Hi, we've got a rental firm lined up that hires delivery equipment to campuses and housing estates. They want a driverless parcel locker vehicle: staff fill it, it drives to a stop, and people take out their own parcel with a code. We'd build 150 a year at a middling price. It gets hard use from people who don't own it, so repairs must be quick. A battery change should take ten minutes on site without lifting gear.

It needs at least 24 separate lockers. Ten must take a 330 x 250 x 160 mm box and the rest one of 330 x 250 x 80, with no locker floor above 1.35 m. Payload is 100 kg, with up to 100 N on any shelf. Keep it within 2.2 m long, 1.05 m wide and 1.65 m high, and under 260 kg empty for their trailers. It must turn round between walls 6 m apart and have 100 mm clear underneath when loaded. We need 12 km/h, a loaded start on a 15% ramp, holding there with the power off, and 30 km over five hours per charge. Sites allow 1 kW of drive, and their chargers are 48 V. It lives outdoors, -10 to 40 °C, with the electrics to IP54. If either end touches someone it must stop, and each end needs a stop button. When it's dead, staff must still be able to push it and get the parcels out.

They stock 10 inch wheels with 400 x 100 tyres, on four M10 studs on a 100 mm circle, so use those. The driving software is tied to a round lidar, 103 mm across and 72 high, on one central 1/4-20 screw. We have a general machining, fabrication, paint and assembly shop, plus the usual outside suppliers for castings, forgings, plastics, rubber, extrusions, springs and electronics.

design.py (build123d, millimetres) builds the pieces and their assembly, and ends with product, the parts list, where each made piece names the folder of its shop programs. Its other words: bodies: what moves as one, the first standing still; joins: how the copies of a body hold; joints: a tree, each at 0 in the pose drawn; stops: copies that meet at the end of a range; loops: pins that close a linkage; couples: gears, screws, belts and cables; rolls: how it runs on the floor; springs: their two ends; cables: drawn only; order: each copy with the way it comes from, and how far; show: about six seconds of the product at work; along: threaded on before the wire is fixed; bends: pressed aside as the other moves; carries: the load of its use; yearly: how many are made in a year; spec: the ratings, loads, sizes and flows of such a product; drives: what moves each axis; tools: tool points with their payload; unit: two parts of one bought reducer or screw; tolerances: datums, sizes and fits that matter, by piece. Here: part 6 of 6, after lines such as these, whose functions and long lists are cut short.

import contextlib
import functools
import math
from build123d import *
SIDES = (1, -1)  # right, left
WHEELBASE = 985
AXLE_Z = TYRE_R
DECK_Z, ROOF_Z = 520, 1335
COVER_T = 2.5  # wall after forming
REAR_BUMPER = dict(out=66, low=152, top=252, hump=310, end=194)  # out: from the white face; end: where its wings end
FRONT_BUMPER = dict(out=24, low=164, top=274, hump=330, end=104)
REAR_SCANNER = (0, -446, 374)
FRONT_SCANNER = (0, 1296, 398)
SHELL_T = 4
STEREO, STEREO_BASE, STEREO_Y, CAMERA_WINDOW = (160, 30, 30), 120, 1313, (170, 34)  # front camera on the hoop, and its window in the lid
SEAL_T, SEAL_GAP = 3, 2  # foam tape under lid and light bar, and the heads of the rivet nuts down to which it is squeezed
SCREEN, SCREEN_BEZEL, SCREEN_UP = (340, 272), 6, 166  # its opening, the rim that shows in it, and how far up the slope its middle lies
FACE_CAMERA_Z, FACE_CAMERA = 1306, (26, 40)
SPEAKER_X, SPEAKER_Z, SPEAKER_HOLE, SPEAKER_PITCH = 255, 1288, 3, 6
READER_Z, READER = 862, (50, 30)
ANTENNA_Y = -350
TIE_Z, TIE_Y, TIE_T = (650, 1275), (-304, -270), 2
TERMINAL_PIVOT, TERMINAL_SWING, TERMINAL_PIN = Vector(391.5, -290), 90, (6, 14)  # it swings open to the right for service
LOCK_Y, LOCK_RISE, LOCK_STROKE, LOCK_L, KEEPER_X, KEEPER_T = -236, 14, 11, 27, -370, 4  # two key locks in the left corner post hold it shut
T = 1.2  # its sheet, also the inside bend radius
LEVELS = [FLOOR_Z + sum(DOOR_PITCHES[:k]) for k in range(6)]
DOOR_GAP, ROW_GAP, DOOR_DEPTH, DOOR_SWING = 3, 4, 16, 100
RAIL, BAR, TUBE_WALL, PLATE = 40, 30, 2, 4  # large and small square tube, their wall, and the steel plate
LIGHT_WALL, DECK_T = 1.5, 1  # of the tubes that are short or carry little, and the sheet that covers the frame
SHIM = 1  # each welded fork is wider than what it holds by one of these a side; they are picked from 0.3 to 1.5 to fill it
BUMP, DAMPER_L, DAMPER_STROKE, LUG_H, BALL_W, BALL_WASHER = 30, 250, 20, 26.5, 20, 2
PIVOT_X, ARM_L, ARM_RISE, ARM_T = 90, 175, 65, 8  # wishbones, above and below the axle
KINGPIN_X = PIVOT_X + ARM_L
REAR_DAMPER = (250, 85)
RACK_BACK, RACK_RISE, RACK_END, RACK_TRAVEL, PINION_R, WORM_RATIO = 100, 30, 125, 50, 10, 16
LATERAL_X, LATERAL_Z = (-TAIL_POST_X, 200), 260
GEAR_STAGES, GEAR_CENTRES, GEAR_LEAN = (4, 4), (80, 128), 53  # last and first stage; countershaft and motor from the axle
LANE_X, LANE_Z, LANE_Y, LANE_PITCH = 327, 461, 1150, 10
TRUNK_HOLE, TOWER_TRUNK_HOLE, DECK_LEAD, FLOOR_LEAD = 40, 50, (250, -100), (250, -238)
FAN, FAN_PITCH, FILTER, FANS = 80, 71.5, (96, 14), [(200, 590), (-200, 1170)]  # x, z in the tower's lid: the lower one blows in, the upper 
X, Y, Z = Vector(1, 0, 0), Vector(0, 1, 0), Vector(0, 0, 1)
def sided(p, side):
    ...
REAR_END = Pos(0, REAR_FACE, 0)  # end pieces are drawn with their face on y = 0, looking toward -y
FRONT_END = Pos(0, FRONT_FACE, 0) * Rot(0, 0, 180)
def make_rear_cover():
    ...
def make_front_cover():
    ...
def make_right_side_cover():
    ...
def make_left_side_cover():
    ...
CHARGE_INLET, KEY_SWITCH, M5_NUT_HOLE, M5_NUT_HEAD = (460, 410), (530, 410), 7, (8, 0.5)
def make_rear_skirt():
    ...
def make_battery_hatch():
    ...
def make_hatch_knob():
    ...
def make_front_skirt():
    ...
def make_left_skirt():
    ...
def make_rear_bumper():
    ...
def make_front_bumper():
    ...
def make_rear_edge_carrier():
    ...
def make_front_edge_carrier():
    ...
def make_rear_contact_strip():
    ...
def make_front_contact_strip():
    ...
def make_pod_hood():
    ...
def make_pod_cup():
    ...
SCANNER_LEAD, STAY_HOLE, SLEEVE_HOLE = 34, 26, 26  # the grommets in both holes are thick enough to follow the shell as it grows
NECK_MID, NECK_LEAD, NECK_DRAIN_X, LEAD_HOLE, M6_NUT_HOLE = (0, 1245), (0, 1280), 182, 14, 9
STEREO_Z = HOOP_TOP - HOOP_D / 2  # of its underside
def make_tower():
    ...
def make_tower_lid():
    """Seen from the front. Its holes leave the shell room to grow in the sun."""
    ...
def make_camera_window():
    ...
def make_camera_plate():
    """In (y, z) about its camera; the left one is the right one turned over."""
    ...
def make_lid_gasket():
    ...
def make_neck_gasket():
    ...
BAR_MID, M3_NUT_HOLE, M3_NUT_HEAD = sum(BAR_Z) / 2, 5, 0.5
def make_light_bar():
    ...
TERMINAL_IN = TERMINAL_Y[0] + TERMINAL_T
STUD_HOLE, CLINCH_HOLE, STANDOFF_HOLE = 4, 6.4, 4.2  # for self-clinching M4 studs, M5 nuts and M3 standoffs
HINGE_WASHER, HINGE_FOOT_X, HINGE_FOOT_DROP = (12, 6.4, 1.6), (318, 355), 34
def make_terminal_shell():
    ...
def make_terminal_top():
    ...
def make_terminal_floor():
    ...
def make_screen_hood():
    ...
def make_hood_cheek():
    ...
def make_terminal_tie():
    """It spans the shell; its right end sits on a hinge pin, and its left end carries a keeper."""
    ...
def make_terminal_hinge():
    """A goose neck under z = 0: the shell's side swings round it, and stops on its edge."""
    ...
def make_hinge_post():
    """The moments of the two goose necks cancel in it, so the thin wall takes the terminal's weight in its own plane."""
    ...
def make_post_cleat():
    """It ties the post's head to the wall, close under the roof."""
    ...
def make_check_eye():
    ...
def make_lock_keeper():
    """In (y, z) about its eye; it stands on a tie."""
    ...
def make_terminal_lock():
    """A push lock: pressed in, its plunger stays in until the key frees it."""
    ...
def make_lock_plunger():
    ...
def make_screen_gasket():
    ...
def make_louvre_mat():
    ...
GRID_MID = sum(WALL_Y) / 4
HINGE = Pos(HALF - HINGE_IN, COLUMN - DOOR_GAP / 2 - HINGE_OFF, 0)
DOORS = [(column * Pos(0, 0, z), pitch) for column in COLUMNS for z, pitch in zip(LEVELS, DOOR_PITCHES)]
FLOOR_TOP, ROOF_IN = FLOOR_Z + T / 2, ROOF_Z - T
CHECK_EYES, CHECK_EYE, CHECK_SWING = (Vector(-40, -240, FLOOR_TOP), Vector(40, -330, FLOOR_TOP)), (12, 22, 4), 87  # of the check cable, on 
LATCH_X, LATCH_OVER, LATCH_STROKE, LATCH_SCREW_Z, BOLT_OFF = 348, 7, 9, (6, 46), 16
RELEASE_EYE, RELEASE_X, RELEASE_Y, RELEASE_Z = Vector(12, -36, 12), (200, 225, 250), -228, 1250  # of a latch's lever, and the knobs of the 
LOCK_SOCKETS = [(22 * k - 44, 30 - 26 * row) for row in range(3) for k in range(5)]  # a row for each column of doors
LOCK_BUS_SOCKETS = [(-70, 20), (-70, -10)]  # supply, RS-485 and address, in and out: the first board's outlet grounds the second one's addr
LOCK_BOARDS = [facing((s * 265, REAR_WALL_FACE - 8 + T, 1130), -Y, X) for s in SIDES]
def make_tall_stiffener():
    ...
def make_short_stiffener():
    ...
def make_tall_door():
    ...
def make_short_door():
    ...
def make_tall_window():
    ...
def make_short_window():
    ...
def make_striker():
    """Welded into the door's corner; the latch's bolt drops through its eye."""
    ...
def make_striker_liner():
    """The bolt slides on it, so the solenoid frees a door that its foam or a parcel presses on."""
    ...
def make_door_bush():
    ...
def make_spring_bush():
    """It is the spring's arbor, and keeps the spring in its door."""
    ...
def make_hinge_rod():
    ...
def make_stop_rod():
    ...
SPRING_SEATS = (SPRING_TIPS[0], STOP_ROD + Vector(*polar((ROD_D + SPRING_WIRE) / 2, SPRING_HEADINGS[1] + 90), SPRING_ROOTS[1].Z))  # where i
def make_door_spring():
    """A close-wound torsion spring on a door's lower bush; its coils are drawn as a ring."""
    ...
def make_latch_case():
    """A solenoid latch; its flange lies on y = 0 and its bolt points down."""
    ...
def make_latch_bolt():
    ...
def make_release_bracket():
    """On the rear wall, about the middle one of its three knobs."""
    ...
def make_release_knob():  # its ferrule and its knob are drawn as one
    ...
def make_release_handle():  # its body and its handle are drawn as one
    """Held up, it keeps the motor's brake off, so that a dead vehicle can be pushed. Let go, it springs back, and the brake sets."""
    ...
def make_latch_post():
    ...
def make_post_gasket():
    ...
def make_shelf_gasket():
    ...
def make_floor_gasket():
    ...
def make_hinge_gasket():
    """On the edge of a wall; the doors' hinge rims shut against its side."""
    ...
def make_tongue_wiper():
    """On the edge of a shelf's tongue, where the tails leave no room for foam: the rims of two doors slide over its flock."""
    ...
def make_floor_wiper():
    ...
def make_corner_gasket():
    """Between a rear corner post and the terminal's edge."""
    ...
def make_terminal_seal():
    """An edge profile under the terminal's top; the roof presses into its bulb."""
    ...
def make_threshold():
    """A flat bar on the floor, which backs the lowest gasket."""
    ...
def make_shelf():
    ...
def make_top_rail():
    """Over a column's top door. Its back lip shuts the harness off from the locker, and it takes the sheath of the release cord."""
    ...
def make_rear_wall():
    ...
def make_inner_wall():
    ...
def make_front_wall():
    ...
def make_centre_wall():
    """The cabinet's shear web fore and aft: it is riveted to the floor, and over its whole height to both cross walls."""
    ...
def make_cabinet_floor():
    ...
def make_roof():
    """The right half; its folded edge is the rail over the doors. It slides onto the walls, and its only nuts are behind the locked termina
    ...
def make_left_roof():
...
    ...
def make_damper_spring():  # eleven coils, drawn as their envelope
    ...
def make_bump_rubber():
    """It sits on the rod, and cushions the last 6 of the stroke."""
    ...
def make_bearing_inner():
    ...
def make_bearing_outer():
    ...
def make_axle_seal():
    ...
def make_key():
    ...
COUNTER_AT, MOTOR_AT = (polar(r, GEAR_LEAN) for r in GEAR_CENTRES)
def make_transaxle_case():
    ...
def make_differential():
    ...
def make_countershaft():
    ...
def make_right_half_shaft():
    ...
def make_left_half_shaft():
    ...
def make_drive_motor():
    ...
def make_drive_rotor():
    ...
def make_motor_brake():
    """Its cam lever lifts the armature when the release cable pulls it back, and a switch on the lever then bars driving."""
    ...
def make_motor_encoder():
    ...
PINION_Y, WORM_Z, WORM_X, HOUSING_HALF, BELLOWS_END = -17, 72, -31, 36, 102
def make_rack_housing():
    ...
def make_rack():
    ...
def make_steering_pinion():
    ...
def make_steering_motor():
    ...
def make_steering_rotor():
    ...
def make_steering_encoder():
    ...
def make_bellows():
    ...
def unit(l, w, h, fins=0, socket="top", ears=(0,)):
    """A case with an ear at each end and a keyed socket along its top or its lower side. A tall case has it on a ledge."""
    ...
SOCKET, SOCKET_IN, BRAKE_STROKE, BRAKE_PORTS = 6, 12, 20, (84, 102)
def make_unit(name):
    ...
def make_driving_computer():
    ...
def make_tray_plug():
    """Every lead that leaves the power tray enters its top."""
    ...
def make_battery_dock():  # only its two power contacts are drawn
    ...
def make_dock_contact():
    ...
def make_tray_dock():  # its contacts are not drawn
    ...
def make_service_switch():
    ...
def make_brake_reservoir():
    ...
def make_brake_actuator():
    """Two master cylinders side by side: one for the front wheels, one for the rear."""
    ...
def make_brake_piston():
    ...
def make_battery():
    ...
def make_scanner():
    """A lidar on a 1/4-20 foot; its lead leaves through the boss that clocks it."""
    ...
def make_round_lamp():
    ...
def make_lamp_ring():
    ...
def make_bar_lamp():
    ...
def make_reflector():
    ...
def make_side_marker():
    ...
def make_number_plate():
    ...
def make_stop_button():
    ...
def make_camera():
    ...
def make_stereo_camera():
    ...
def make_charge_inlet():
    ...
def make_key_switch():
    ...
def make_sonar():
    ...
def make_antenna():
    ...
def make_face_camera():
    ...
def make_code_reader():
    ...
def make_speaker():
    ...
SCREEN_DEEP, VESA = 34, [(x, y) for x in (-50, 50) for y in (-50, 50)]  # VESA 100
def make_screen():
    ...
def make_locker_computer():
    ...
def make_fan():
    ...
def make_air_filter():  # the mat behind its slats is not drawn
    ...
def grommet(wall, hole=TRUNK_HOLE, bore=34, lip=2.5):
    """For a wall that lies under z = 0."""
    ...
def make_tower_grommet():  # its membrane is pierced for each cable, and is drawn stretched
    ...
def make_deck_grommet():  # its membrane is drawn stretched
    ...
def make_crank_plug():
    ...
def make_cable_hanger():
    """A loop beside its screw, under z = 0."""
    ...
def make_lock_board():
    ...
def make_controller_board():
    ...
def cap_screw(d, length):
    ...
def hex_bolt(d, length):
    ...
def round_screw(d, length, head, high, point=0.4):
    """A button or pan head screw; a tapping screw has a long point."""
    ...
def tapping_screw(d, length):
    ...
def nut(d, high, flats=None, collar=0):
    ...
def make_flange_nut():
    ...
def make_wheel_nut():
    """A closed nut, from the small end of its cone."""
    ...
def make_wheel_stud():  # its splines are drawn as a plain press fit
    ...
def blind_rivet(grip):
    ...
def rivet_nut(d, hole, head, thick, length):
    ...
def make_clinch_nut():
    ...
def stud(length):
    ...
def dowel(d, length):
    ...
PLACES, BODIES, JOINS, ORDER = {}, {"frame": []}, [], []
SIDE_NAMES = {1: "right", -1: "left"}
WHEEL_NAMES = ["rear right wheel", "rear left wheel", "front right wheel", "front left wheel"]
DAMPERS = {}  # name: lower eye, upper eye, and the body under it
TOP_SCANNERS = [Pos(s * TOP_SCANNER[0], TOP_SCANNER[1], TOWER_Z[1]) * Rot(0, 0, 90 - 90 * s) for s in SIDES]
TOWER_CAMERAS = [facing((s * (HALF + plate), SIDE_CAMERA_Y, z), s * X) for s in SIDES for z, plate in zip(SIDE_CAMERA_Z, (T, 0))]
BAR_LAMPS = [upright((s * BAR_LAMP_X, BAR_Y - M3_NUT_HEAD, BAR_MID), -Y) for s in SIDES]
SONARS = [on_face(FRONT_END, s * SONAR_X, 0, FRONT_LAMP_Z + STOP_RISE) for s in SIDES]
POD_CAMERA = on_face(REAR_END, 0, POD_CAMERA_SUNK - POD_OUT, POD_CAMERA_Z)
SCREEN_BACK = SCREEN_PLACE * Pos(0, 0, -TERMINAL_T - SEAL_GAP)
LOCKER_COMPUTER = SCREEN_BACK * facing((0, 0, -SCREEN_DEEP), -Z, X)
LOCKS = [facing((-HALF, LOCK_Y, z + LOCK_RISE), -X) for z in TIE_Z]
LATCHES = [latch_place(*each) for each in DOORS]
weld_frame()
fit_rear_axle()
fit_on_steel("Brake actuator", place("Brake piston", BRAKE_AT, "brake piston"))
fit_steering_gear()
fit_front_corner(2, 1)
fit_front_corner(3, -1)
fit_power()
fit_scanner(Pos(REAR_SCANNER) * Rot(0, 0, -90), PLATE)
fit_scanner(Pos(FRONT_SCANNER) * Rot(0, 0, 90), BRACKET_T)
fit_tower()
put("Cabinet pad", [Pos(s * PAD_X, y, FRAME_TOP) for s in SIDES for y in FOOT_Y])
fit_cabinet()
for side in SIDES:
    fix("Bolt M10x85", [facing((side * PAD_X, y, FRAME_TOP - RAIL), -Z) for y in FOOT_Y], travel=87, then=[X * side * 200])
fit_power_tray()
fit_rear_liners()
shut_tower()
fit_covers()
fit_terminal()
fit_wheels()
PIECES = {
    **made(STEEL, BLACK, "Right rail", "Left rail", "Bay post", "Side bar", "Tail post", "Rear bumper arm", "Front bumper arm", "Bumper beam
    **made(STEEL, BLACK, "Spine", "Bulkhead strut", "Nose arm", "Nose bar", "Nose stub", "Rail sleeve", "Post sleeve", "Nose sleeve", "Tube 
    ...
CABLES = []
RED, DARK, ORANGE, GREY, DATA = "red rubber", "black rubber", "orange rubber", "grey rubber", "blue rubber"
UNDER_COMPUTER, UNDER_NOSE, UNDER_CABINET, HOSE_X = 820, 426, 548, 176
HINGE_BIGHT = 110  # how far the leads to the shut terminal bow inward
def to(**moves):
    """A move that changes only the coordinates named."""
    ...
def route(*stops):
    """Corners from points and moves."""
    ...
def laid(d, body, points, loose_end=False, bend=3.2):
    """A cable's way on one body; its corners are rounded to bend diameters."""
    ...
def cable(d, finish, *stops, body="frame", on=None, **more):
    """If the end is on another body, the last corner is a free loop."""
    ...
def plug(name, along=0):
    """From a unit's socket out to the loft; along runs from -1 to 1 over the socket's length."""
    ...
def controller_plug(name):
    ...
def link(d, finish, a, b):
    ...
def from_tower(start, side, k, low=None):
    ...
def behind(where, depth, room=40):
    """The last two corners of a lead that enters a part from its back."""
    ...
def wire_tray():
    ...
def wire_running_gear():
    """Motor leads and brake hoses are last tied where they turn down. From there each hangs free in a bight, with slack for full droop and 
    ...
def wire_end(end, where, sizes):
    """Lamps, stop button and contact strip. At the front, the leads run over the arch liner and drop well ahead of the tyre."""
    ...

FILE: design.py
def wire_sensors():
    computer = lambda k: plug("Driving computer", k / 7.5 - 1)
    boss = lambda where: (where * Pos(-SCANNER_LEAD, 0, -4)).position
    cable(6, DATA, *from_tower(computer(0), -1, 4), to(y=-250), to(z=REAR_SCANNER[2] - 26), (0, -330, REAR_SCANNER[2] - 26), to(y=REAR_SCANNER[1] + SCANNER_LEAD), to(z=REAR_SCANNER[2] - 4))
    cable(4, DATA, *from_tower(computer(1), -1, 5), to(y=-280), to(x=-60), to(y=-360), *behind(POD_CAMERA, 24, 80))
    end = boss(Pos(FRONT_SCANNER) * Rot(0, 0, 90))
    cable(6, DATA, *from_tower(computer(2), -1, 0, UNDER_NOSE), to(y=end.Y), to(x=-250, z=end.Z - 36), to(x=0), end)
    sonars = [behind(where, 16, 80) for where in SONARS]
    cable(4, DATA, *from_tower(controller_plug("sonars"), -1, 1, UNDER_NOSE), to(y=sonars[0][0].Y), *(p + Z * 3 for p in sonars[0]))
    cable(4, DATA, *(p - Z * 3 for p in (*sonars[0][::-1], *sonars[1])))
    for k, where in enumerate(TOP_SCANNERS):
        end = boss(where * Pos(0, 0, FOOT_T))
        cable(6, DATA, *computer(6 - 3 * k), to(z=1095), to(x=end.X, y=end.Y + 60), to(z=1190), to(y=end.Y), end)
    for k, where in enumerate(TOWER_CAMERAS):
        end = behind(where, 24)
        cable(4, DATA, *computer((10, 11, 4, 5)[k]), to(x=math.copysign(290, end[0].X)), *end)
    cable(4, DATA, *computer(8), to(x=60, z=900), to(z=1095), to(y=1270), to(z=STEREO_Z + STEREO[2] / 2), to(y=STEREO_Y - STEREO[1] / 2))
    for k, name in enumerate(("Modem", "Inertial unit")):
        link(5, DATA, computer(14 + k), plug(name, -1))
        link(4, RED, plug("Fuse box", 0.3 * k), plug(name, 0))
    link(4, DARK, plug("Modem", 0.5), plug("Inertial unit", 1))
    link(5, DATA, computer(9), controller_plug("computer"))
    link(6, RED, plug("Fuse box", -0.7), computer(13))
    link(5, RED, plug("Fuse box", -1), controller_plug("supply"))
    for s, (x, z) in zip(SIDES, FANS):
        cable(3, RED, *plug("Fuse box", 0.15 * s - 0.3), to(x=x - 30 * s, z=z + 80 * s), to(z=z + s * FAN / 2))
    lamps = [behind(where, 12) for where in BAR_LAMPS]
    cable(4, DARK, *controller_plug("bar lamps"), to(z=1195), (*NECK_LEAD, 1195), to(z=BAR_MID), *lamps[0])
    cable(4, DARK, *(p - X * 40 for p in (*lamps[0][::-1], *lamps[1])))
    return computer

def wire_terminal(computer):
    """Three trunks rise through the deck and the cabinet's floor into the service bay, and hang free in a long bight beside the terminal's hinge, which straightens as it opens."""
    port = lambda k: [(LOCKER_COMPUTER * Pos(15 * k - 60, 42 + out, 15)).position for out in (0, 80)]
    bus = lambda board, k: route((LOCK_BOARDS[board] * Pos(*LOCK_BUS_SOCKETS[k], 1.6)).position, to(y=-255))
    on_terminal = lambda d, finish, *stops: cable(d, finish, *stops, body="terminal")

    def trunk(start, side, k, slot):
        return *from_tower(start, side, k), to(y=DECK_LEAD[1]), to(x=DECK_LEAD[0] + slot * LANE_PITCH), to(z=UNDER_CABINET), to(y=FLOOR_LEAD[1]), to(z=630)

    def over_the_hinge(d, finish, n, fixed, end):
        x = 325 - n * LANE_PITCH
        moving = route((x, -325, 1020), to(z=1060), *([to(x=x - 80), to(z=850)] if end[-1].Z < 1060 else [to(z=end[0].Z)]), *end)
        CABLES.append({"d": d, "finish": finish, "through": laid(d, "frame", route(*fixed, (x, -255, 670), to(z=705), (x - HINGE_BIGHT, -280, 830), to(z=860))) + laid(d, "terminal", moving)})

    over_the_hinge(7, RED, 0, trunk(plug("Fuse box", 0.7), 1, 1, 1), port(7)[::-1])
    over_the_hinge(6, DATA, 1, trunk(computer(12), -1, 2, 0), port(1)[::-1])
    over_the_hinge(5, DARK, 2, trunk(plug("Modem", 1), -1, 6, -1), route((0, ANTENNA_Y, 1298), to(z=ROOF_Z - 14)))
    over_the_hinge(6, GREY, 3, (*bus(0, 0), to(z=670)), port(6)[::-1])
    cable(6, GREY, *bus(0, 1), to(z=940), to(x=bus(1, 0)[0].X), *bus(1, 0)[::-1])
    on_terminal(5, DATA, *port(4), to(z=READER_Z - 12), to(y=TERMINAL_IN + 40))
    on_terminal(5, DATA, *port(3), *((SCREEN_BACK * Pos(-120, -SCREEN[1] / 2 + 30, -SCREEN_DEEP - out)).position for out in (36, 0)))
    for k, x, z, depth in ((0, -SPEAKER_X, SPEAKER_Z, 22), (8, SPEAKER_X, SPEAKER_Z, 22), (2, 0, FACE_CAMERA_Z, 22)):
        on_terminal(3, DARK, *port(k), to(x=x or -225, y=-370), to(z=z), *([] if x else [to(x=0)]), to(y=TERMINAL_IN + depth))


def lay_check_cable():
    """It lies in a bight on the two floors, and comes taut just before the terminal meets its hinges."""
    (fixed, moving), (_, reach, t) = CHECK_EYES, CHECK_EYE
    taut = ((moving - TERMINAL_PIVOT).rotate(Axis.Z, CHECK_SWING) + TERMINAL_PIVOT - fixed).length
    bight = (fixed.X + moving.X + math.pi * (fixed.Y - moving.Y) / 2 - taut) / 2
    a, b = (route(eye + Vector(-reach, 0, t / 2), to(x=bight)) for eye in CHECK_EYES)
    CABLES.append({"d": 2, "finish": "stainless steel", "through": laid(2, "frame", a) + laid(2, "terminal", b[::-1])})


def wire_latches():
    """Each lead climbs to the roof, passes the corners of the walls, and drops down its latch post. So does the release cord of each column."""
    for k, latch in enumerate(LATCHES):
        side, column, tier = SIDES[k // 15], k // 5 % 3, k % 5
        row = column if side > 0 else 2 - column
        socket = (LOCK_BOARDS[k // 15] * Pos(*LOCK_SOCKETS[5 * row + (tier if side > 0 else 4 - tier)], 1.6)).position
        drop, end = ((latch * Pos(3 * tier - 10, y, 40)).position for y in (-36.5, -28))
        climb = [to(z=1180), to(x=side * (290 + 3 * tier), z=1230), to(z=1284), to(x=drop.X, z=1304), to(z=1322 + 3.5 * row)]
        cable(2.4, DARK, socket, to(y=-242 - 3.5 * row), *climb, to(y=drop.Y), drop, end)
        if not tier:
            nipples = [(each * Pos(RELEASE_EYE - Z * 7)).position for each in LATCHES[k : k + 5]]
            eye, rail = nipples[0], LEVELS[-1] + T / 2
            jog = [to(y=eye.Y - 90), to(x=eye.X, y=eye.Y - 30)] if row else []
            cable(3, GREY, (side * RELEASE_X[row], RELEASE_Y, RELEASE_Z + 6), to(z=1306), to(x=eye.X + side * 4 * row), to(z=1329), *jog, to(y=eye.Y), to(z=rail))
            cable(1.5, "stainless steel", (eye.X, eye.Y, rail), *nipples[::-1])


# 48 V from the battery, 80 A peak: main fuse, service switch, contactor, motor controller, three phases of the drive motor (16 mm2).
#   The battery and the power tray plug into the dock, and every lead to or from either passes through it.
#   The key switch wakes the battery's management board, and the charge inlet goes to it.
#   Behind the contactor and a 15 A fuse: the steering converter, 24 V 20 A, for the steering driver alone (its motor and encoder).
#   Behind the service switch and a 20 A fuse: the other two converters.
# 24 V, 15 A, of which 6 are used: brake actuator and safety controller. Its inputs are both channels of each stop button, each contact
#   strip on an 8.2 kohm input of its own, the radio stop, and the computer's heartbeat on CAN. When one of them fails, it drops the
#   contactor (drive and steering), makes the brake actuator apply all four brakes, and takes the supply from the motor controller's
#   brake output, so the spring brake sets. The motor controller also sets that brake at every halt.
# 12 V, 20 A, through the fuse box: driving computer (four scanners, five cameras, stereo camera), modem, inertial unit, fans, controller
#   board (lamps, sonars; CAN to steering driver, safety controller, brake actuator, motor controller with the drive's encoder, and battery),
#   and locker computer (screen, reader, face camera, speakers; supply and RS-485 to two lock boards, each with 15 latches and door switches).
wire_tray()
wire_running_gear()
wire_end("rear", REAR_END, REAR_BUMPER)
wire_end("front", FRONT_END, FRONT_BUMPER)
wire_terminal(wire_sensors())
lay_check_cable()
wire_latches()


# ======== How it moves ========

ARM_SWING = math.degrees(math.asin(BUMP / ARM_L))
AXLE_SWING, AXLE_ROLL = (math.degrees(math.asin(DAMPER_STROKE / arm)) for arm in (REAR_PIVOT.Y - REAR_DAMPER[1], REAR_DAMPER[0]))
JOINTS, LOOPS, STOP_PAIRS, SPRINGS = [], [], [], []


def joint(name, kind, on, at, axis, moves=None, **more):
    JOINTS.append({"name": name, "type": kind, "on": on, "moves": moves or name, "at": list(at), "axis": list(axis), **more})


def loop(a, b, at, axis, kind="ball"):
    LOOPS.append({"between": [a, b], "at": list(at), "axis": list(axis), **({"type": kind} if kind == "ball" else {})})


joint("rear axle", "ball", "frame", REAR_PIVOT, Z, range={"tilt": [-AXLE_ROLL, AXLE_ROLL], "lean": [-AXLE_SWING, AXLE_SWING], "turn": [-1, 1]})
joint("lateral rod", "ball", "frame", (LATERAL_X[0], LATERAL_Y, LATERAL_Z), X)
loop("lateral rod", "rear axle", (LATERAL_X[1], LATERAL_Y, LATERAL_Z), Y)
for name, centre in zip(WHEEL_NAMES[:2], WHEEL_CENTRES):
    joint(name, "hinge", "rear axle", centre, -X)
for name, (y, z) in (("differential", (0, 0)), ("countershaft", COUNTER_AT), ("drive rotor", MOTOR_AT)):
    joint(name, "hinge", "rear axle", (0, y, AXLE_Z + z), -X)
joint("rack", "slide", "frame", RACK, X, range=[-RACK_TRAVEL, RACK_TRAVEL])
joint("steering pinion", "hinge", "frame", RACK + Y * PINION_Y, Z)
joint("steering rotor", "hinge", "frame", RACK + Vector(WORM_X, PINION_Y, WORM_Z), Y)
for s, wheel_name, centre in zip(SIDES, WHEEL_NAMES[2:], WHEEL_CENTRES[2:]):
    side = SIDE_NAMES[s]
    joint(f"{side} lower wishbone", "hinge", "frame", (s * PIVOT_X, WHEELBASE, WISHBONE_Z[0]), -s * Y, range=[-ARM_SWING, ARM_SWING])
    joint(f"{side} upper wishbone", "hinge", "frame", (s * PIVOT_X, WHEELBASE, WISHBONE_Z[1]), -s * Y)
    joint(f"{side} knuckle", "ball", f"{side} lower wishbone", (s * KINGPIN_X, WHEELBASE, WISHBONE_Z[0]), Z)
    loop(f"{side} upper wishbone", f"{side} knuckle", (s * KINGPIN_X, WHEELBASE, WISHBONE_Z[1]), Z)
    inner, outer = (sided(end, s) for end in TIE_ROD_ENDS)
    joint(f"{side} tie rod", "ball", "rack", inner, (outer - inner).normalized())
    loop(f"{side} tie rod", f"{side} knuckle", outer, Z)
    joint(wheel_name, "hinge", f"{side} knuckle", centre, -X)
for k, (name, (low, high, under)) in enumerate(DAMPERS.items(), 1):
    along, kind = (high - low).normalized(), "ball" if under == "rear axle" else "hinge"
    joint(name, kind, under, low, along if kind == "ball" else Y)
    joint(name + " rod", "slide", name, high, -along, range=[-DAMPER_STROKE, DAMPER_STROKE])
    loop(name + " rod", "frame", high, Y, kind)
    SPRINGS.append({"copy": f"Damper spring-{k}", "from": [name, list(low + along * COIL_SEATS[0])], "to": [name + " rod", list(low + along * COIL_SEATS[1])]})
for k, s in enumerate(SIDES, 1):  # the bellows are no springs: they only fold and stretch between housing and rack
    SPRINGS.append({"copy": f"Bellows-{k}", "from": ["rack", list(RACK + X * s * BELLOWS_END)], "to": ["frame", list(RACK + X * s * HOUSING_HALF)]})
joint("brake piston", "slide", "frame", BRAKE_AT.position + Z * BRAKE_UNIT[2] / 2, X, range=[0, BRAKE_STROKE])
for k, (level, pitch) in enumerate(DOORS, 1):
    pan = next(name for name in BODIES[f"door {k}"] if "door-" in name)
    joint(f"latch {k}", "slide", "frame", (LATCHES[k - 1] * Pos(0, -BOLT_OFF, 0)).position, Z, range=[0, LATCH_STROKE])
    joint(f"door {k}", "hinge", "frame", (level * HINGE).position, Z, range=[0, DOOR_SWING], after={f"latch {k}": LATCH_STROKE}, holds_by=[f"Latch bolt-{k}", f"Striker liner-{k}"])
    STOP_PAIRS.append({"joint": f"door {k}", "at": DOOR_SWING, "between": [pan, f"Stop rod-{(k - 1) // 5 + 1}"]})
    SPRINGS.append({"copy": f"Door spring-{k}", **{end: [body, list((level * HINGE * Pos(seat)).position)] for end, body, seat in zip(("to", "from"), (f"door {k}", "frame"), SPRING_SEATS)}})
for k, where in enumerate(LOCKS, 1):
    joint(f"terminal lock {k}", "slide", "frame", where.position, -X, range=[0, LOCK_STROKE], holds_by=[f"Lock plunger-{k}", f"Terminal lock-{k}"])
joint("terminal", "hinge", "frame", TERMINAL_PIVOT + Z * TIE_Z[0], Z, range=[0, TERMINAL_SWING], after={f"terminal lock {k}": LOCK_STROKE for k in (1, 2)}, holds_by=["Lock plunger-1", "Lock keeper-1"])
STOP_PAIRS.append({"joint": "terminal", "at": TERMINAL_SWING, "between": ["Terminal shell-1", "Terminal hinge-1"]})
SHOWN_DOORS = (2, 9, 11, 22)


def opening(k):
    """One latch at a time is pulsed; its door springs open, and the bolt drops again."""
    return [{"move": {name: to}, "seconds": time} for name, to, time in ((f"latch {k}", LATCH_STROKE, 0.05), (f"door {k}", DOOR_SWING - 5, 0.45), (f"latch {k}", 0, 0.05))]


def copies(piece, shape):
    return [where * shape for where in PLACES[piece]]


if __name__ == "__main__":
    assembly = Compound(children=[
        *copies("Cross member", make_cross_member()),  # Cross member
        *copies("Right rail", make_right_rail()),  # Right rail
        *copies("Left rail", make_left_rail()),  # Left rail
        *copies("Rail sleeve", make_rail_sleeve()),  # Rail sleeve
        *copies("Bay post", make_bay_post()),  # Bay post
        *copies("Low cross member", make_low_cross_member()),  # Low cross member
        *copies("Side bar", make_side_bar()),  # Side bar
        *copies("Lug", make_lug()),  # Lug
        *copies("Tail post", make_tail_post()),  # Tail post
        *copies("Post sleeve", make_post_sleeve()),  # Post sleeve
        *copies("Lateral pad", make_lateral_pad()),  # Lateral pad
        *copies("Rear bumper arm", make_rear_bumper_arm()),  # Rear bumper arm
        *copies("Bumper beam", make_bumper_beam()),  # Bumper beam
        *copies("Front bumper beam", make_front_bumper_beam()),  # Front bumper beam
        *copies("Cover tab", make_cover_tab()),  # Cover tab
        *copies("Tail arm", make_tail_arm()),  # Tail arm
        *copies("Tube cap", make_tube_cap()),  # Tube cap
        *copies("Tail bar", make_tail_bar()),  # Tail bar
        *copies("Rear scanner bracket", make_rear_scanner_bracket()),  # Rear scanner bracket
        *copies("Bulkhead", make_bulkhead()),  # Bulkhead
        *copies("Spine", make_spine()),  # Spine
        *copies("Bulkhead strut", make_bulkhead_strut()),  # Bulkhead strut
        *copies("Damper bridge", make_damper_bridge()),  # Damper bridge
        *copies("Front bumper arm", make_front_bumper_arm()),  # Front bumper arm
        *copies("Tow eye", make_tow_eye()),  # Tow eye
        *copies("Crank tube", make_crank_tube()),  # Crank tube
        *copies("Nose arm", make_nose_arm()),  # Nose arm
        *copies("Nose bar", make_nose_bar()),  # Nose bar
        *copies("Nose sleeve", make_nose_sleeve()),  # Nose sleeve
        *copies("Nose stub", make_nose_stub()),  # Nose stub
        *copies("Front scanner bracket", make_front_scanner_bracket()),  # Front scanner bracket
        *copies("Rivet nut M6", rivet_nut(6, M6_NUT_HOLE, 13, M6_NUT_HEAD, 14)),  # Rivet nut M6
        *copies("Rivet nut M5", rivet_nut(5, M5_NUT_HOLE, *M5_NUT_HEAD, 12)),  # Rivet nut M5
        *copies("Pivot plate", make_pivot_plate()),  # Pivot plate
        *copies("Trailing arm", make_trailing_arm()),  # Trailing arm
        *copies("Axle pad", make_axle_pad()),  # Axle pad
        *copies("Joint ring", make_joint_ring()),  # Joint ring
        *copies("Joint ball", make_joint_ball()),  # Joint ball
        *copies("Right half shaft", make_right_half_shaft()),  # Right half shaft
        *copies("Left half shaft", make_left_half_shaft()),  # Left half shaft
        *copies("Transaxle case", make_transaxle_case()),  # Transaxle case
        *copies("Drive motor", make_drive_motor()),  # Drive motor
        *copies("Motor brake", make_motor_brake()),  # Motor brake
        *copies("Motor encoder", make_motor_encoder()),  # Motor encoder
        *copies("Drive rotor", make_drive_rotor()),  # Drive rotor
        *copies("Countershaft", make_countershaft()),  # Countershaft
        *copies("Differential", make_differential()),  # Differential
        *copies("Axle seal", make_axle_seal()),  # Axle seal
        *copies("Bearing outer ring", make_bearing_outer()),  # Bearing outer ring
        *copies("Bearing inner ring", make_bearing_inner()),  # Bearing inner ring
        *copies("Caliper carrier", make_caliper_carrier()),  # Caliper carrier
        *copies("Screw M6x16", cap_screw(6, 16)),  # Screw M6x16
        *copies("Hub shim", ring(*HUB_SHIM)),  # Hub shim
        *copies("Key", make_key()),  # Key
        *copies("Hub", make_hub()),  # Hub
        *copies("Wheel stud", make_wheel_stud()),  # Wheel stud
        *copies("Screw M10x35", cap_screw(10, 35)),  # Screw M10x35
        *copies("Brake disc", make_brake_disc()),  # Brake disc
        *copies("Washer M16", ring(30, 17, 3)),  # Washer M16
        *copies("Hub nut", nut(16, 8)),  # Hub nut
        *copies("Caliper", make_caliper()),  # Caliper
        *copies("Screw M8x16", cap_screw(8, 16)),  # Screw M8x16
        *copies("Lock nut M10", nut(10, 8.4, collar=3)),  # Lock nut M10
        *copies("Bolt M10x40", hex_bolt(10, 40)),  # Bolt M10x40
        *copies("Bolt M10x45", hex_bolt(10, 45)),  # Bolt M10x45
        *copies("Fork shim", ring(16, 10.2, SHIM)),  # Fork shim
        *copies("Lateral rod", make_lateral_rod()),  # Lateral rod
        *copies("Jam nut", nut(10, JAM_NUT)),  # Jam nut
        *copies("Rod end", make_rod_end()),  # Rod end
        *copies("Rod end ball", make_joint_ball()),  # Rod end ball
        *copies("Bolt M10x70", hex_bolt(10, 70)),  # Bolt M10x70
        *copies("Damper body", make_damper_body()),  # Damper body
        *copies("Damper rod", make_damper_rod()),  # Damper rod
        *copies("Bump rubber", make_bump_rubber()),  # Bump rubber
        *copies("Damper spring", make_damper_spring()),  # Damper spring
        *copies("Damper ball", make_joint_ball()),  # Damper ball
        *copies("Bellows", make_bellows()),  # Bellows
        *copies("Rack housing", make_rack_housing()),  # Rack housing
        *copies("Steering motor", make_steering_motor()),  # Steering motor
        *copies("Steering encoder", make_steering_encoder()),  # Steering encoder
        *copies("Rack", make_rack()),  # Rack
        *copies("Steering pinion", make_steering_pinion()),  # Steering pinion
        *copies("Steering rotor", make_steering_rotor()),  # Steering rotor
        *copies("Screw M8x25", cap_screw(8, 25)),  # Screw M8x25
        *copies("Lock nut M8", nut(8, 6.8, collar=2.4)),  # Lock nut M8
        *copies("Pivot sleeve", make_pivot_sleeve()),  # Pivot sleeve
        *copies("Lower wishbone", make_lower_wishbone()),  # Lower wishbone
        *copies("Pivot bush", make_pivot_bush()),  # Pivot bush
        *copies("Pivot pin", make_pivot_pin()),  # Pivot pin
        *copies("Pivot shim", ring(SLEEVE_D, 8.4, SHIM)),  # Pivot shim
        *copies("Upper wishbone", make_upper_wishbone()),  # Upper wishbone
        *copies("Knuckle", make_knuckle()),  # Knuckle
        *copies("Outer spacer", make_outer_spacer()),  # Outer spacer
        *copies("Inner spacer", make_inner_spacer()),  # Inner spacer
        *copies("Spindle", make_spindle()),  # Spindle
        *copies("Steering arm", make_steering_arm()),  # Steering arm
        *copies("Lock stop", make_lock_stop()),  # Lock stop
        *copies("Dowel", dowel(*DOWEL)),  # Dowel
        *copies("Washer M10", ring(20, 10.5, BALL_WASHER)),  # Washer M10
        *copies("Screw M10x40", cap_screw(10, 40)),  # Screw M10x40
        *copies("Tie rod", make_tie_rod()),  # Tie rod
        *copies("Tie rod ball", make_joint_ball()),  # Tie rod ball
        *copies("Screw M10x30", cap_screw(10, 30)),  # Screw M10x30
        *copies("Belly plate", make_belly_plate()),  # Belly plate
        *copies("Tray rail", make_tray_rail()),  # Tray rail
        *copies("Tray runner", make_tray_runner()),  # Tray runner
        *copies("Button screw M6x30", round_screw(6, 30, 10.5, 3.3)),  # Button screw M6x30
        *copies("Tapping screw 4.2x9.5", tapping_screw(4.2, 9.5)),  # Tapping screw 4.2x9.5
        *copies("Tray guide", ring(*GUIDE)),  # Tray guide
        *copies("Tapping screw 4.2x13", tapping_screw(4.2, 13)),  # Tapping screw 4.2x13
        *copies("Battery tray", make_battery_tray()),  # Battery tray
        *copies("Battery", make_battery()),  # Battery
        *copies("Button screw M6x12", round_screw(6, 12, 10.5, 3.3)),  # Button screw M6x12
        *copies("Power tray", make_power_tray()),  # Power tray
        *copies("Power rail", make_power_rail()),  # Power rail
        *copies("Wall spacer", ring(12, 5, BELLY_PLAY)),  # Wall spacer
        *copies("Dock panel", make_dock_panel()),  # Dock panel
        *copies("Rivet grip 3", blind_rivet(3)),  # Rivet grip 3
        *copies("Battery dock", make_battery_dock()),  # Battery dock
        *copies("Dock contact", make_dock_contact()),  # Dock contact
        *copies("Tray dock", make_tray_dock()),  # Tray dock
        *copies("Tray plug", make_tray_plug()),  # Tray plug
        *copies("Motor controller", make_unit("Motor controller")),  # Motor controller
        *copies("Brake actuator", make_brake_actuator()),  # Brake actuator
        *copies("Contactor", make_unit("Contactor")),  # Contactor
        *copies("Main fuse", make_unit("Main fuse")),  # Main fuse
        *copies("Branch fuse", make_unit("Branch fuse")),  # Branch fuse
        *copies("Service switch", make_service_switch()),  # Service switch
        *copies("Steering converter", make_unit("Steering converter")),  # Steering converter
        *copies("Converter 24 V", make_unit("Converter 24 V")),  # Converter 24 V
        *copies("Converter 12 V", make_unit("Converter 12 V")),  # Converter 12 V
        *copies("Steering driver", make_unit("Steering driver")),  # Steering driver
        *copies("Safety relay", make_unit("Safety relay")),  # Safety relay
        *copies("Brake piston", make_brake_piston()),  # Brake piston
        *copies("Cable hanger", make_cable_hanger()),  # Cable hanger
        *copies("Liner spacer", ring(10, 5, LINER_DROP)),  # Liner spacer
        *copies("Arch liner", make_arch_liner()),  # Arch liner
        *copies("Rear liner", make_rear_liner()),  # Rear liner
        *copies("Left rear liner", make_left_rear_liner()),  # Left rear liner
        *copies("Rail spacer", ring(10, 5, LINER_DROP + BAR - RAIL)),  # Rail spacer
        *copies("Tapping screw 4.2x38", tapping_screw(4.2, 38)),  # Tapping screw 4.2x38
        *copies("Tapping screw 4.2x45", tapping_screw(4.2, 45)),  # Tapping screw 4.2x45
        *copies("Deck", make_deck()),  # Deck
        *copies("Deck grommet", make_deck_grommet()),  # Deck grommet
        *copies("Cable grommet", grommet(DECK_T, LEAD_HOLE, 5, 1)),  # Cable grommet
        *copies("Scanner", make_scanner()),  # Scanner
        *copies("Scanner screw", round_screw(6.35, 11.1, 11, 3.3)),  # Scanner screw
        *copies("Tower", make_tower()),  # Tower
        *copies("Camera plate", make_camera_plate()),  # Camera plate
        *copies("Stay grommet", grommet(SHELL_T, STAY_HOLE, TIE_SPACER[0] - 1, 1)),  # Stay grommet
        *copies("Sleeve grommet", grommet(SHELL_T, SLEEVE_HOLE, CRUSH_SLEEVE[8][0] - 1)),  # Sleeve grommet
        *copies("Camera", make_camera()),  # Camera
        *copies("Panel nut M16", nut(16, 4, 20)),  # Panel nut M16
        *copies("Tower grommet", make_tower_grommet()),  # Tower grommet
        *copies("Fan", make_fan()),  # Fan
        *copies("Scanner foot", make_scanner_foot()),  # Scanner foot
        *copies("Scanner arm", make_scanner_arm()),  # Scanner arm
        *copies("Roof bearer", make_roof_bearer()),  # Roof bearer
        *copies("Left roof bearer", make_left_roof_bearer()),  # Left roof bearer
        *copies("Scanner gasket", make_scanner_gasket()),  # Scanner gasket
        *copies("Neck gasket", make_neck_gasket()),  # Neck gasket
        *copies("Light bar", make_light_bar()),  # Light bar
        *copies("Shell nut", rivet_nut(6, M6_NUT_HOLE, 15, SEAL_GAP, 16)),  # Shell nut
        *copies("Lead grommet", grommet(SHELL_T, LEAD_HOLE, 4)),  # Lead grommet
        *copies("Rivet nut M3", rivet_nut(3, M3_NUT_HOLE, 6, M3_NUT_HEAD, 10)),  # Rivet nut M3
        *copies("Bar lamp", make_bar_lamp()),  # Bar lamp
        *copies("Screw M3x12", round_screw(3, 12, 5.6, 2.4)),  # Screw M3x12
        *copies("Wide washer", ring(18, 6.4, T)),  # Wide washer
        *copies("Button screw M6x25", round_screw(6, 25, 10.5, 3.3)),  # Button screw M6x25
        *copies("Hoop", make_hoop()),  # Hoop
        *copies("Hoop foot", make_hoop_foot()),  # Hoop foot
        *copies("Hoop stay", make_hoop_stay()),  # Hoop stay
        *copies("Stay flange", make_stay_flange()),  # Stay flange
        *copies("Hoop pad", make_hoop_pad()),  # Hoop pad
        *copies("Camera shelf", make_camera_shelf()),  # Camera shelf
        *copies("Inertial seat", make_inertial_seat()),  # Inertial seat
        *copies("Hoop nut", rivet_nut(5, M5_NUT_HOLE, *HOOP_NUT_HEAD, 12)),  # Hoop nut
        *copies("Stereo camera", make_stereo_camera()),  # Stereo camera
        *copies("Screw M8x70", cap_screw(8, 70)),  # Screw M8x70
        *copies("Tower panel", make_tower_panel()),  # Tower panel
        *copies("Lower panel", make_lower_panel()),  # Lower panel
        *copies("Lock screw M5x10", round_screw(5, 10, 11.8, 2.75)),  # Lock screw M5x10
        *copies("Lock screw M5x16", round_screw(5, 16, 11.8, 2.75)),  # Lock screw M5x16
        *copies("Standoff", ring(STANDOFF_HOLE, 3, 8)),  # Standoff
        *copies("Controller board", make_controller_board()),  # Controller board
        *copies("Screw M3x6", round_screw(3, 6, 5.6, 2.4)),  # Screw M3x6
        *copies("Driving computer", make_driving_computer()),  # Driving computer
        *copies("Modem", make_unit("Modem")),  # Modem
        *copies("Inertial unit", unit(*INERTIAL_UNIT)),  # Inertial unit
        *copies("Fuse box", make_unit("Fuse box")),  # Fuse box
        *copies("Brake reservoir", make_brake_reservoir()),  # Brake reservoir
        *copies("Cabinet pad", make_cabinet_pad()),  # Cabinet pad
        *copies("Sill", make_sill()),  # Sill
        *copies("Left sill", make_left_sill()),  # Left sill
        *copies("Base member", make_base_member()),  # Base member
        *copies("Long foot", make_long_foot()),  # Long foot
        *copies("Short foot", make_short_foot()),  # Short foot
        *copies("Rivet nut M10", rivet_nut(10, RIVET_NUT_HOLE, 19, RIVET_NUT_HEAD, 20)),  # Rivet nut M10
        *copies("Cabinet floor", make_cabinet_floor()),  # Cabinet floor
        *copies("Rear wall", make_rear_wall()),  # Rear wall
        *copies("Clinch nut", make_clinch_nut()),  # Clinch nut
        *copies("Centre wall", make_centre_wall()),  # Centre wall
        *copies("Inner wall", make_inner_wall()),  # Inner wall
        *copies("Front wall", make_front_wall()),  # Front wall
        *copies("Tie spacer", make_tie_spacer()),  # Tie spacer
        *copies("Rivet grip 4.4", blind_rivet(4.4)),  # Rivet grip 4.4
        *copies("Shelf", make_shelf()),  # Shelf
        *copies("Top rail", make_top_rail()),  # Top rail
        *copies("Rivet grip 3.6", blind_rivet(3.6)),  # Rivet grip 3.6
        *copies("Rivet grip 2.4", blind_rivet(2.4)),  # Rivet grip 2.4
        *copies("Latch post", make_latch_post()),  # Latch post
        *copies("Latch", make_latch_case()),  # Latch
        *copies("Latch bolt", make_latch_bolt()),  # Latch bolt
        *copies("Cord nipple", ring(4, 1.5, 6)),  # Cord nipple
        *copies("Screw M4x6", round_screw(4, 6, 8, 3.1)),  # Screw M4x6
        *copies("Post gasket", make_post_gasket()),  # Post gasket
        *copies("Threshold", make_threshold()),  # Threshold
        *copies("Floor gasket", make_floor_gasket()),  # Floor gasket
        *copies("Shelf gasket", make_shelf_gasket()),  # Shelf gasket
        *copies("Hinge gasket", make_hinge_gasket()),  # Hinge gasket
        *copies("Tongue wiper", make_tongue_wiper()),  # Tongue wiper
        *copies("Floor wiper", make_floor_wiper()),  # Floor wiper
        *copies("Button screw M5x6", round_screw(5, 6, 9.5, 2.75)),  # Button screw M5x6
        *copies("Rear corner post", make_rear_corner_post()),  # Rear corner post
        *copies("Lock post", make_lock_post()),  # Lock post

        *copies("Front corner post", make_front_corner_post()),  # Front corner post
        *copies("Corner gasket", make_corner_gasket()),  # Corner gasket
        *copies("Terminal hinge", make_terminal_hinge()),  # Terminal hinge
        *copies("Hinge post", make_hinge_post()),  # Hinge post
        *copies("Post cleat", make_post_cleat()),  # Post cleat
        *copies("Stud M4x12", stud(12)),  # Stud M4x12
        *copies("Flange nut M4", make_flange_nut()),  # Flange nut M4
        *copies("Check eye", make_check_eye()),  # Check eye
        *copies("Button screw M5x16", round_screw(5, 16, 9.5, 2.75)),  # Button screw M5x16
        *copies("Lock nut M5", nut(5, 4.7, collar=1.5)),  # Lock nut M5
        *copies("Release handle", make_release_handle()),  # Release handle
        *copies("Hinge pin", dowel(*TERMINAL_PIN)),  # Hinge pin
        *copies("Hinge washer", ring(*HINGE_WASHER)),  # Hinge washer
        *copies("Terminal lock", make_terminal_lock()),  # Terminal lock
        *copies("Lock plunger", make_lock_plunger()),  # Lock plunger
        *copies("Release bracket", make_release_bracket()),  # Release bracket
        *copies("Release knob", make_release_knob()),  # Release knob
        *copies("Lock board", make_lock_board()),  # Lock board
        *copies("Terminal shell", make_terminal_shell()),  # Terminal shell
        *copies("Screen hood", make_screen_hood()),  # Screen hood
        *copies("Hood cheek", make_hood_cheek()),  # Hood cheek
        *copies("Terminal tie", make_terminal_tie()),  # Terminal tie
        *copies("Terminal top", make_terminal_top()),  # Terminal top
        *copies("Terminal floor", make_terminal_floor()),  # Terminal floor
        *copies("Lock keeper", make_lock_keeper()),  # Lock keeper
        *copies("Louvre mat", make_louvre_mat()),  # Louvre mat
        *copies("Screen gasket", make_screen_gasket()),  # Screen gasket
        *copies("Terminal seal", make_terminal_seal()),  # Terminal seal
        *copies("Stud M4x10", stud(10)),  # Stud M4x10
        *copies("Face camera", make_face_camera()),  # Face camera
        *copies("Code reader", make_code_reader()),  # Code reader
        *copies("Speaker", make_speaker()),  # Speaker
        *copies("Antenna", make_antenna()),  # Antenna
        *copies("Screen", make_screen()),  # Screen
        *copies("Nut M4", nut(4, 3.2)),  # Nut M4
        *copies("Locker computer", make_locker_computer()),  # Locker computer
        *copies("Screw M4x8", cap_screw(4, 8)),  # Screw M4x8
        *copies("Tall door", make_tall_door()),  # Tall door
        *copies("Striker", make_striker()),  # Striker
        *copies("Striker liner", make_striker_liner()),  # Striker liner
        *copies("Tall stiffener", make_tall_stiffener()),  # Tall stiffener
        *copies("Short stiffener", make_short_stiffener()),  # Short stiffener
        *copies("Spring bush", make_spring_bush()),  # Spring bush
        *copies("Tall window", make_tall_window()),  # Tall window
        *copies("Door bush", make_door_bush()),  # Door bush
        *copies("Door spring", make_door_spring()),  # Door spring
        *copies("Short door", make_short_door()),  # Short door
        *copies("Short window", make_short_window()),  # Short window
        *copies("Hinge rod", make_hinge_rod()),  # Hinge rod
        *copies("Stop rod", make_stop_rod()),  # Stop rod
        *copies("Roof", make_roof()),  # Roof
        *copies("Left roof", make_left_roof()),  # Left roof
        *copies("Roof strap", make_roof_strap()),  # Roof strap
        *copies("Keyhole stud", make_keyhole_stud()),  # Keyhole stud
        *copies("Bolt M10x85", hex_bolt(10, 85)),  # Bolt M10x85
        *copies("Screw M5x50", cap_screw(5, 50)),  # Screw M5x50
        *copies("Tower lid", make_tower_lid()),  # Tower lid
        *copies("Lid gasket", make_lid_gasket()),  # Lid gasket
        *copies("Camera window", make_camera_window()),  # Camera window
        *copies("Air filter", make_air_filter()),  # Air filter
        *copies("Screw M4x40", cap_screw(4, 40)),  # Screw M4x40
        *copies("Lock nut M4", nut(4, 3.2, collar=1.8)),  # Lock nut M4
        *copies("Tapping screw 4.2x19", tapping_screw(4.2, 19)),  # Tapping screw 4.2x19
        *copies("Button screw M6x20", round_screw(6, 20, 10.5, 3.3)),  # Button screw M6x20
        *copies("Rear skirt", make_rear_skirt()),  # Rear skirt
        *copies("Battery hatch", make_battery_hatch()),  # Battery hatch
        *copies("Front skirt", make_front_skirt()),  # Front skirt
        *copies("Left skirt", make_left_skirt()),  # Left skirt
        *copies("Charge inlet", make_charge_inlet()),  # Charge inlet
        *copies("Key switch", make_key_switch()),  # Key switch
        *copies("Hatch knob", make_hatch_knob()),  # Hatch knob
        *copies("Black screw M5x16", round_screw(5, 16, 11.8, 2.75)),  # Black screw M5x16
        *copies("Hatch spacer", ring(12, 5.3, COVER_T)),  # Hatch spacer
        *copies("Right side cover", make_right_side_cover()),  # Right side cover
        *copies("Side marker", make_side_marker()),  # Side marker
        *copies("Left side cover", make_left_side_cover()),  # Left side cover
        *copies("Spacer washer", ring(12, 5, 2)),  # Spacer washer
        *copies("Rear cover", make_rear_cover()),  # Rear cover
        *copies("Tail lamp", make_round_lamp()),  # Tail lamp
        *copies("Tail lamp ring", make_lamp_ring()),  # Tail lamp ring
        *copies("Tapping screw 2.9x9.5", tapping_screw(2.9, 9.5)),  # Tapping screw 2.9x9.5
        *copies("Stop button", make_stop_button()),  # Stop button
        *copies("Panel nut M22", nut(22, 6, 27)),  # Panel nut M22
        *copies("Pod hood", make_pod_hood()),  # Pod hood
        *copies("Pod cup", make_pod_cup()),  # Pod cup
        *copies("Button screw M5x12", round_screw(5, 12, 9.5, 2.75)),  # Button screw M5x12
        *copies("Front cover", make_front_cover()),  # Front cover
        *copies("Headlamp", make_round_lamp()),  # Headlamp
        *copies("Headlamp ring", make_lamp_ring()),  # Headlamp ring
        *copies("Sonar", make_sonar()),  # Sonar
        *copies("Rear bumper", make_rear_bumper()),  # Rear bumper
        *copies("Rear edge carrier", make_rear_edge_carrier()),  # Rear edge carrier
        *copies("Rear contact strip", make_rear_contact_strip()),  # Rear contact strip
        *copies("Reflector", make_reflector()),  # Reflector
        *copies("Number plate", make_number_plate()),  # Number plate
        *copies("Front bumper", make_front_bumper()),  # Front bumper
        *copies("Front edge carrier", make_front_edge_carrier()),  # Front edge carrier
        *copies("Front contact strip", make_front_contact_strip()),  # Front contact strip
        *copies("Crank plug", make_crank_plug()),  # Crank plug
        *copies("Rim", make_rim()),  # Rim
        *copies("Tyre", make_tyre()),  # Tyre
        *copies("Wheel nut", make_wheel_nut()),  # Wheel nut
        *copies("Wheel cap", make_wheel_cap()),  # Wheel cap
    ])

product = {
    "name": "Driverless parcel locker vehicle",
    "yearly": 150,
    "pieces": PIECES,
    "bodies": BODIES,
    "joins": JOINS,
    "joints": JOINTS,
    "loops": LOOPS,
    "stops": STOP_PAIRS,
    "springs": SPRINGS,
    "bends": [["Corner gasket-1", "Terminal shell-1"]],  # as the terminal swings open, its edge wipes over this foam and presses it 1.5 deeper
    "couples": [
        # in a bend the bevel gears let the two wheels differ, and the differential turns at their mean
        *({"follows": name, "drive": "differential", "ratio": 1, "between": [f"{side} half shaft-1", "Differential-1"], "unit": True} for name, side in zip(WHEEL_NAMES, ("Right", "Left"))),
        {"follows": "countershaft", "drive": "differential", "ratio": -GEAR_STAGES[0], "between": ["Countershaft-1", "Differential-1"], "unit": True},
        {"follows": "drive rotor", "drive": "countershaft", "ratio": -GEAR_STAGES[1], "between": ["Drive rotor-1", "Countershaft-1"], "unit": True},
        {"follows": "steering pinion", "drive": "rack", "ratio": -math.degrees(1 / PINION_R), "between": ["Steering pinion-1", "Rack-1"], "unit": True},
        {"follows": "steering rotor", "drive": "steering pinion", "ratio": WORM_RATIO, "between": ["Steering rotor-1", "Steering pinion-1"], "unit": True},
    ],
    "drives": [
        {"joint": "differential", "by": ["Drive motor-1", "Drive rotor-1"], "rated": 46, "peak": 144, "speed": 1125, "brake": True},
        {"joint": "rack", "by": ["Steering motor-1", "Steering rotor-1"], "rated": 1000, "peak": 1800, "speed": 50},
        # the piston works the four calipers through brake fluid in the hoses, at up to 60 bar; their pistons are not drawn
        {"joint": "brake piston", "by": ["Brake actuator-1", "Brake piston-1"], "rated": 800, "peak": 1200, "speed": 60},
        *({"joint": f"latch {k}", "by": [f"Latch-{k}", f"Latch bolt-{k}"], "rated": 12, "peak": 15, "speed": 200} for k in range(1, len(DOORS) + 1)),
    ],
    "rolls": {"along": [0, 1, 0], "wheels": [[name, f"Tyre-{k}"] for k, name in enumerate(WHEEL_NAMES, 1)], "driven_by": WHEEL_NAMES[0]},
    "tools": [{"on": "Cabinet floor-1", "at": [0, GRID_MID, FLOOR_TOP], "payload_kg": 100}],
    "carries": [{"on": ["Cabinet floor-1", *(f"Shelf-{k + 1}" for k in range(len(PLACES["Shelf"])))], "newtons": 1000}],
    "cables": CABLES,
    "tolerances": {"together": [["Knuckle", "Steering arm"]]},
    "order": ORDER,
    "show": [
        {"move": {"differential": 130, "rack": 45}, "seconds": 0.7},
        {"move": {"differential": 300, "rack": -45}, "seconds": 0.9},
        {"move": {"differential": 400, "rack": 0, "right lower wishbone": 8, "left lower wishbone": 8}, "seconds": 0.5},
        {"move": {"differential": 500, "right lower wishbone": 0, "left lower wishbone": 0, "rear axle.lean": 3}, "seconds": 0.5},
        {"move": {"differential": 540, "rear axle.lean": 0, "brake piston": 16}, "seconds": 0.5},
        {"light": True, "seconds": 0.3},
        *(part for k in SHOWN_DOORS for part in opening(k)),
        {"move": {f"door {k}": 4 for k in SHOWN_DOORS} | {f"latch {k}": LATCH_STROKE for k in SHOWN_DOORS}, "seconds": 0.7},
        {"move": {f"door {k}": 0 for k in SHOWN_DOORS}, "seconds": 0.15},
        {"move": {"brake piston": 0} | {f"latch {k}": 0 for k in SHOWN_DOORS}, "seconds": 0.15},
    ],
    "spec": {
        "grams": 200000,
        "volts": 48,
        "watts": 1000,
        # of the electrics: tower and terminal have gaskets, filters and membrane cable entries, and each chassis unit is sealed as sold.
        # The doors shut on foam, and their rims slide over wipers where they pass the shelves' tongues.
        "ip": 54,
        "mates": [["Hub-1", f"PCD {STUD_CIRCLE}"]],
        "loads": [{"on": "Shelf-1", "newtons": 100}, {"joint": "differential", "newton_metres": 144}],
    },
}
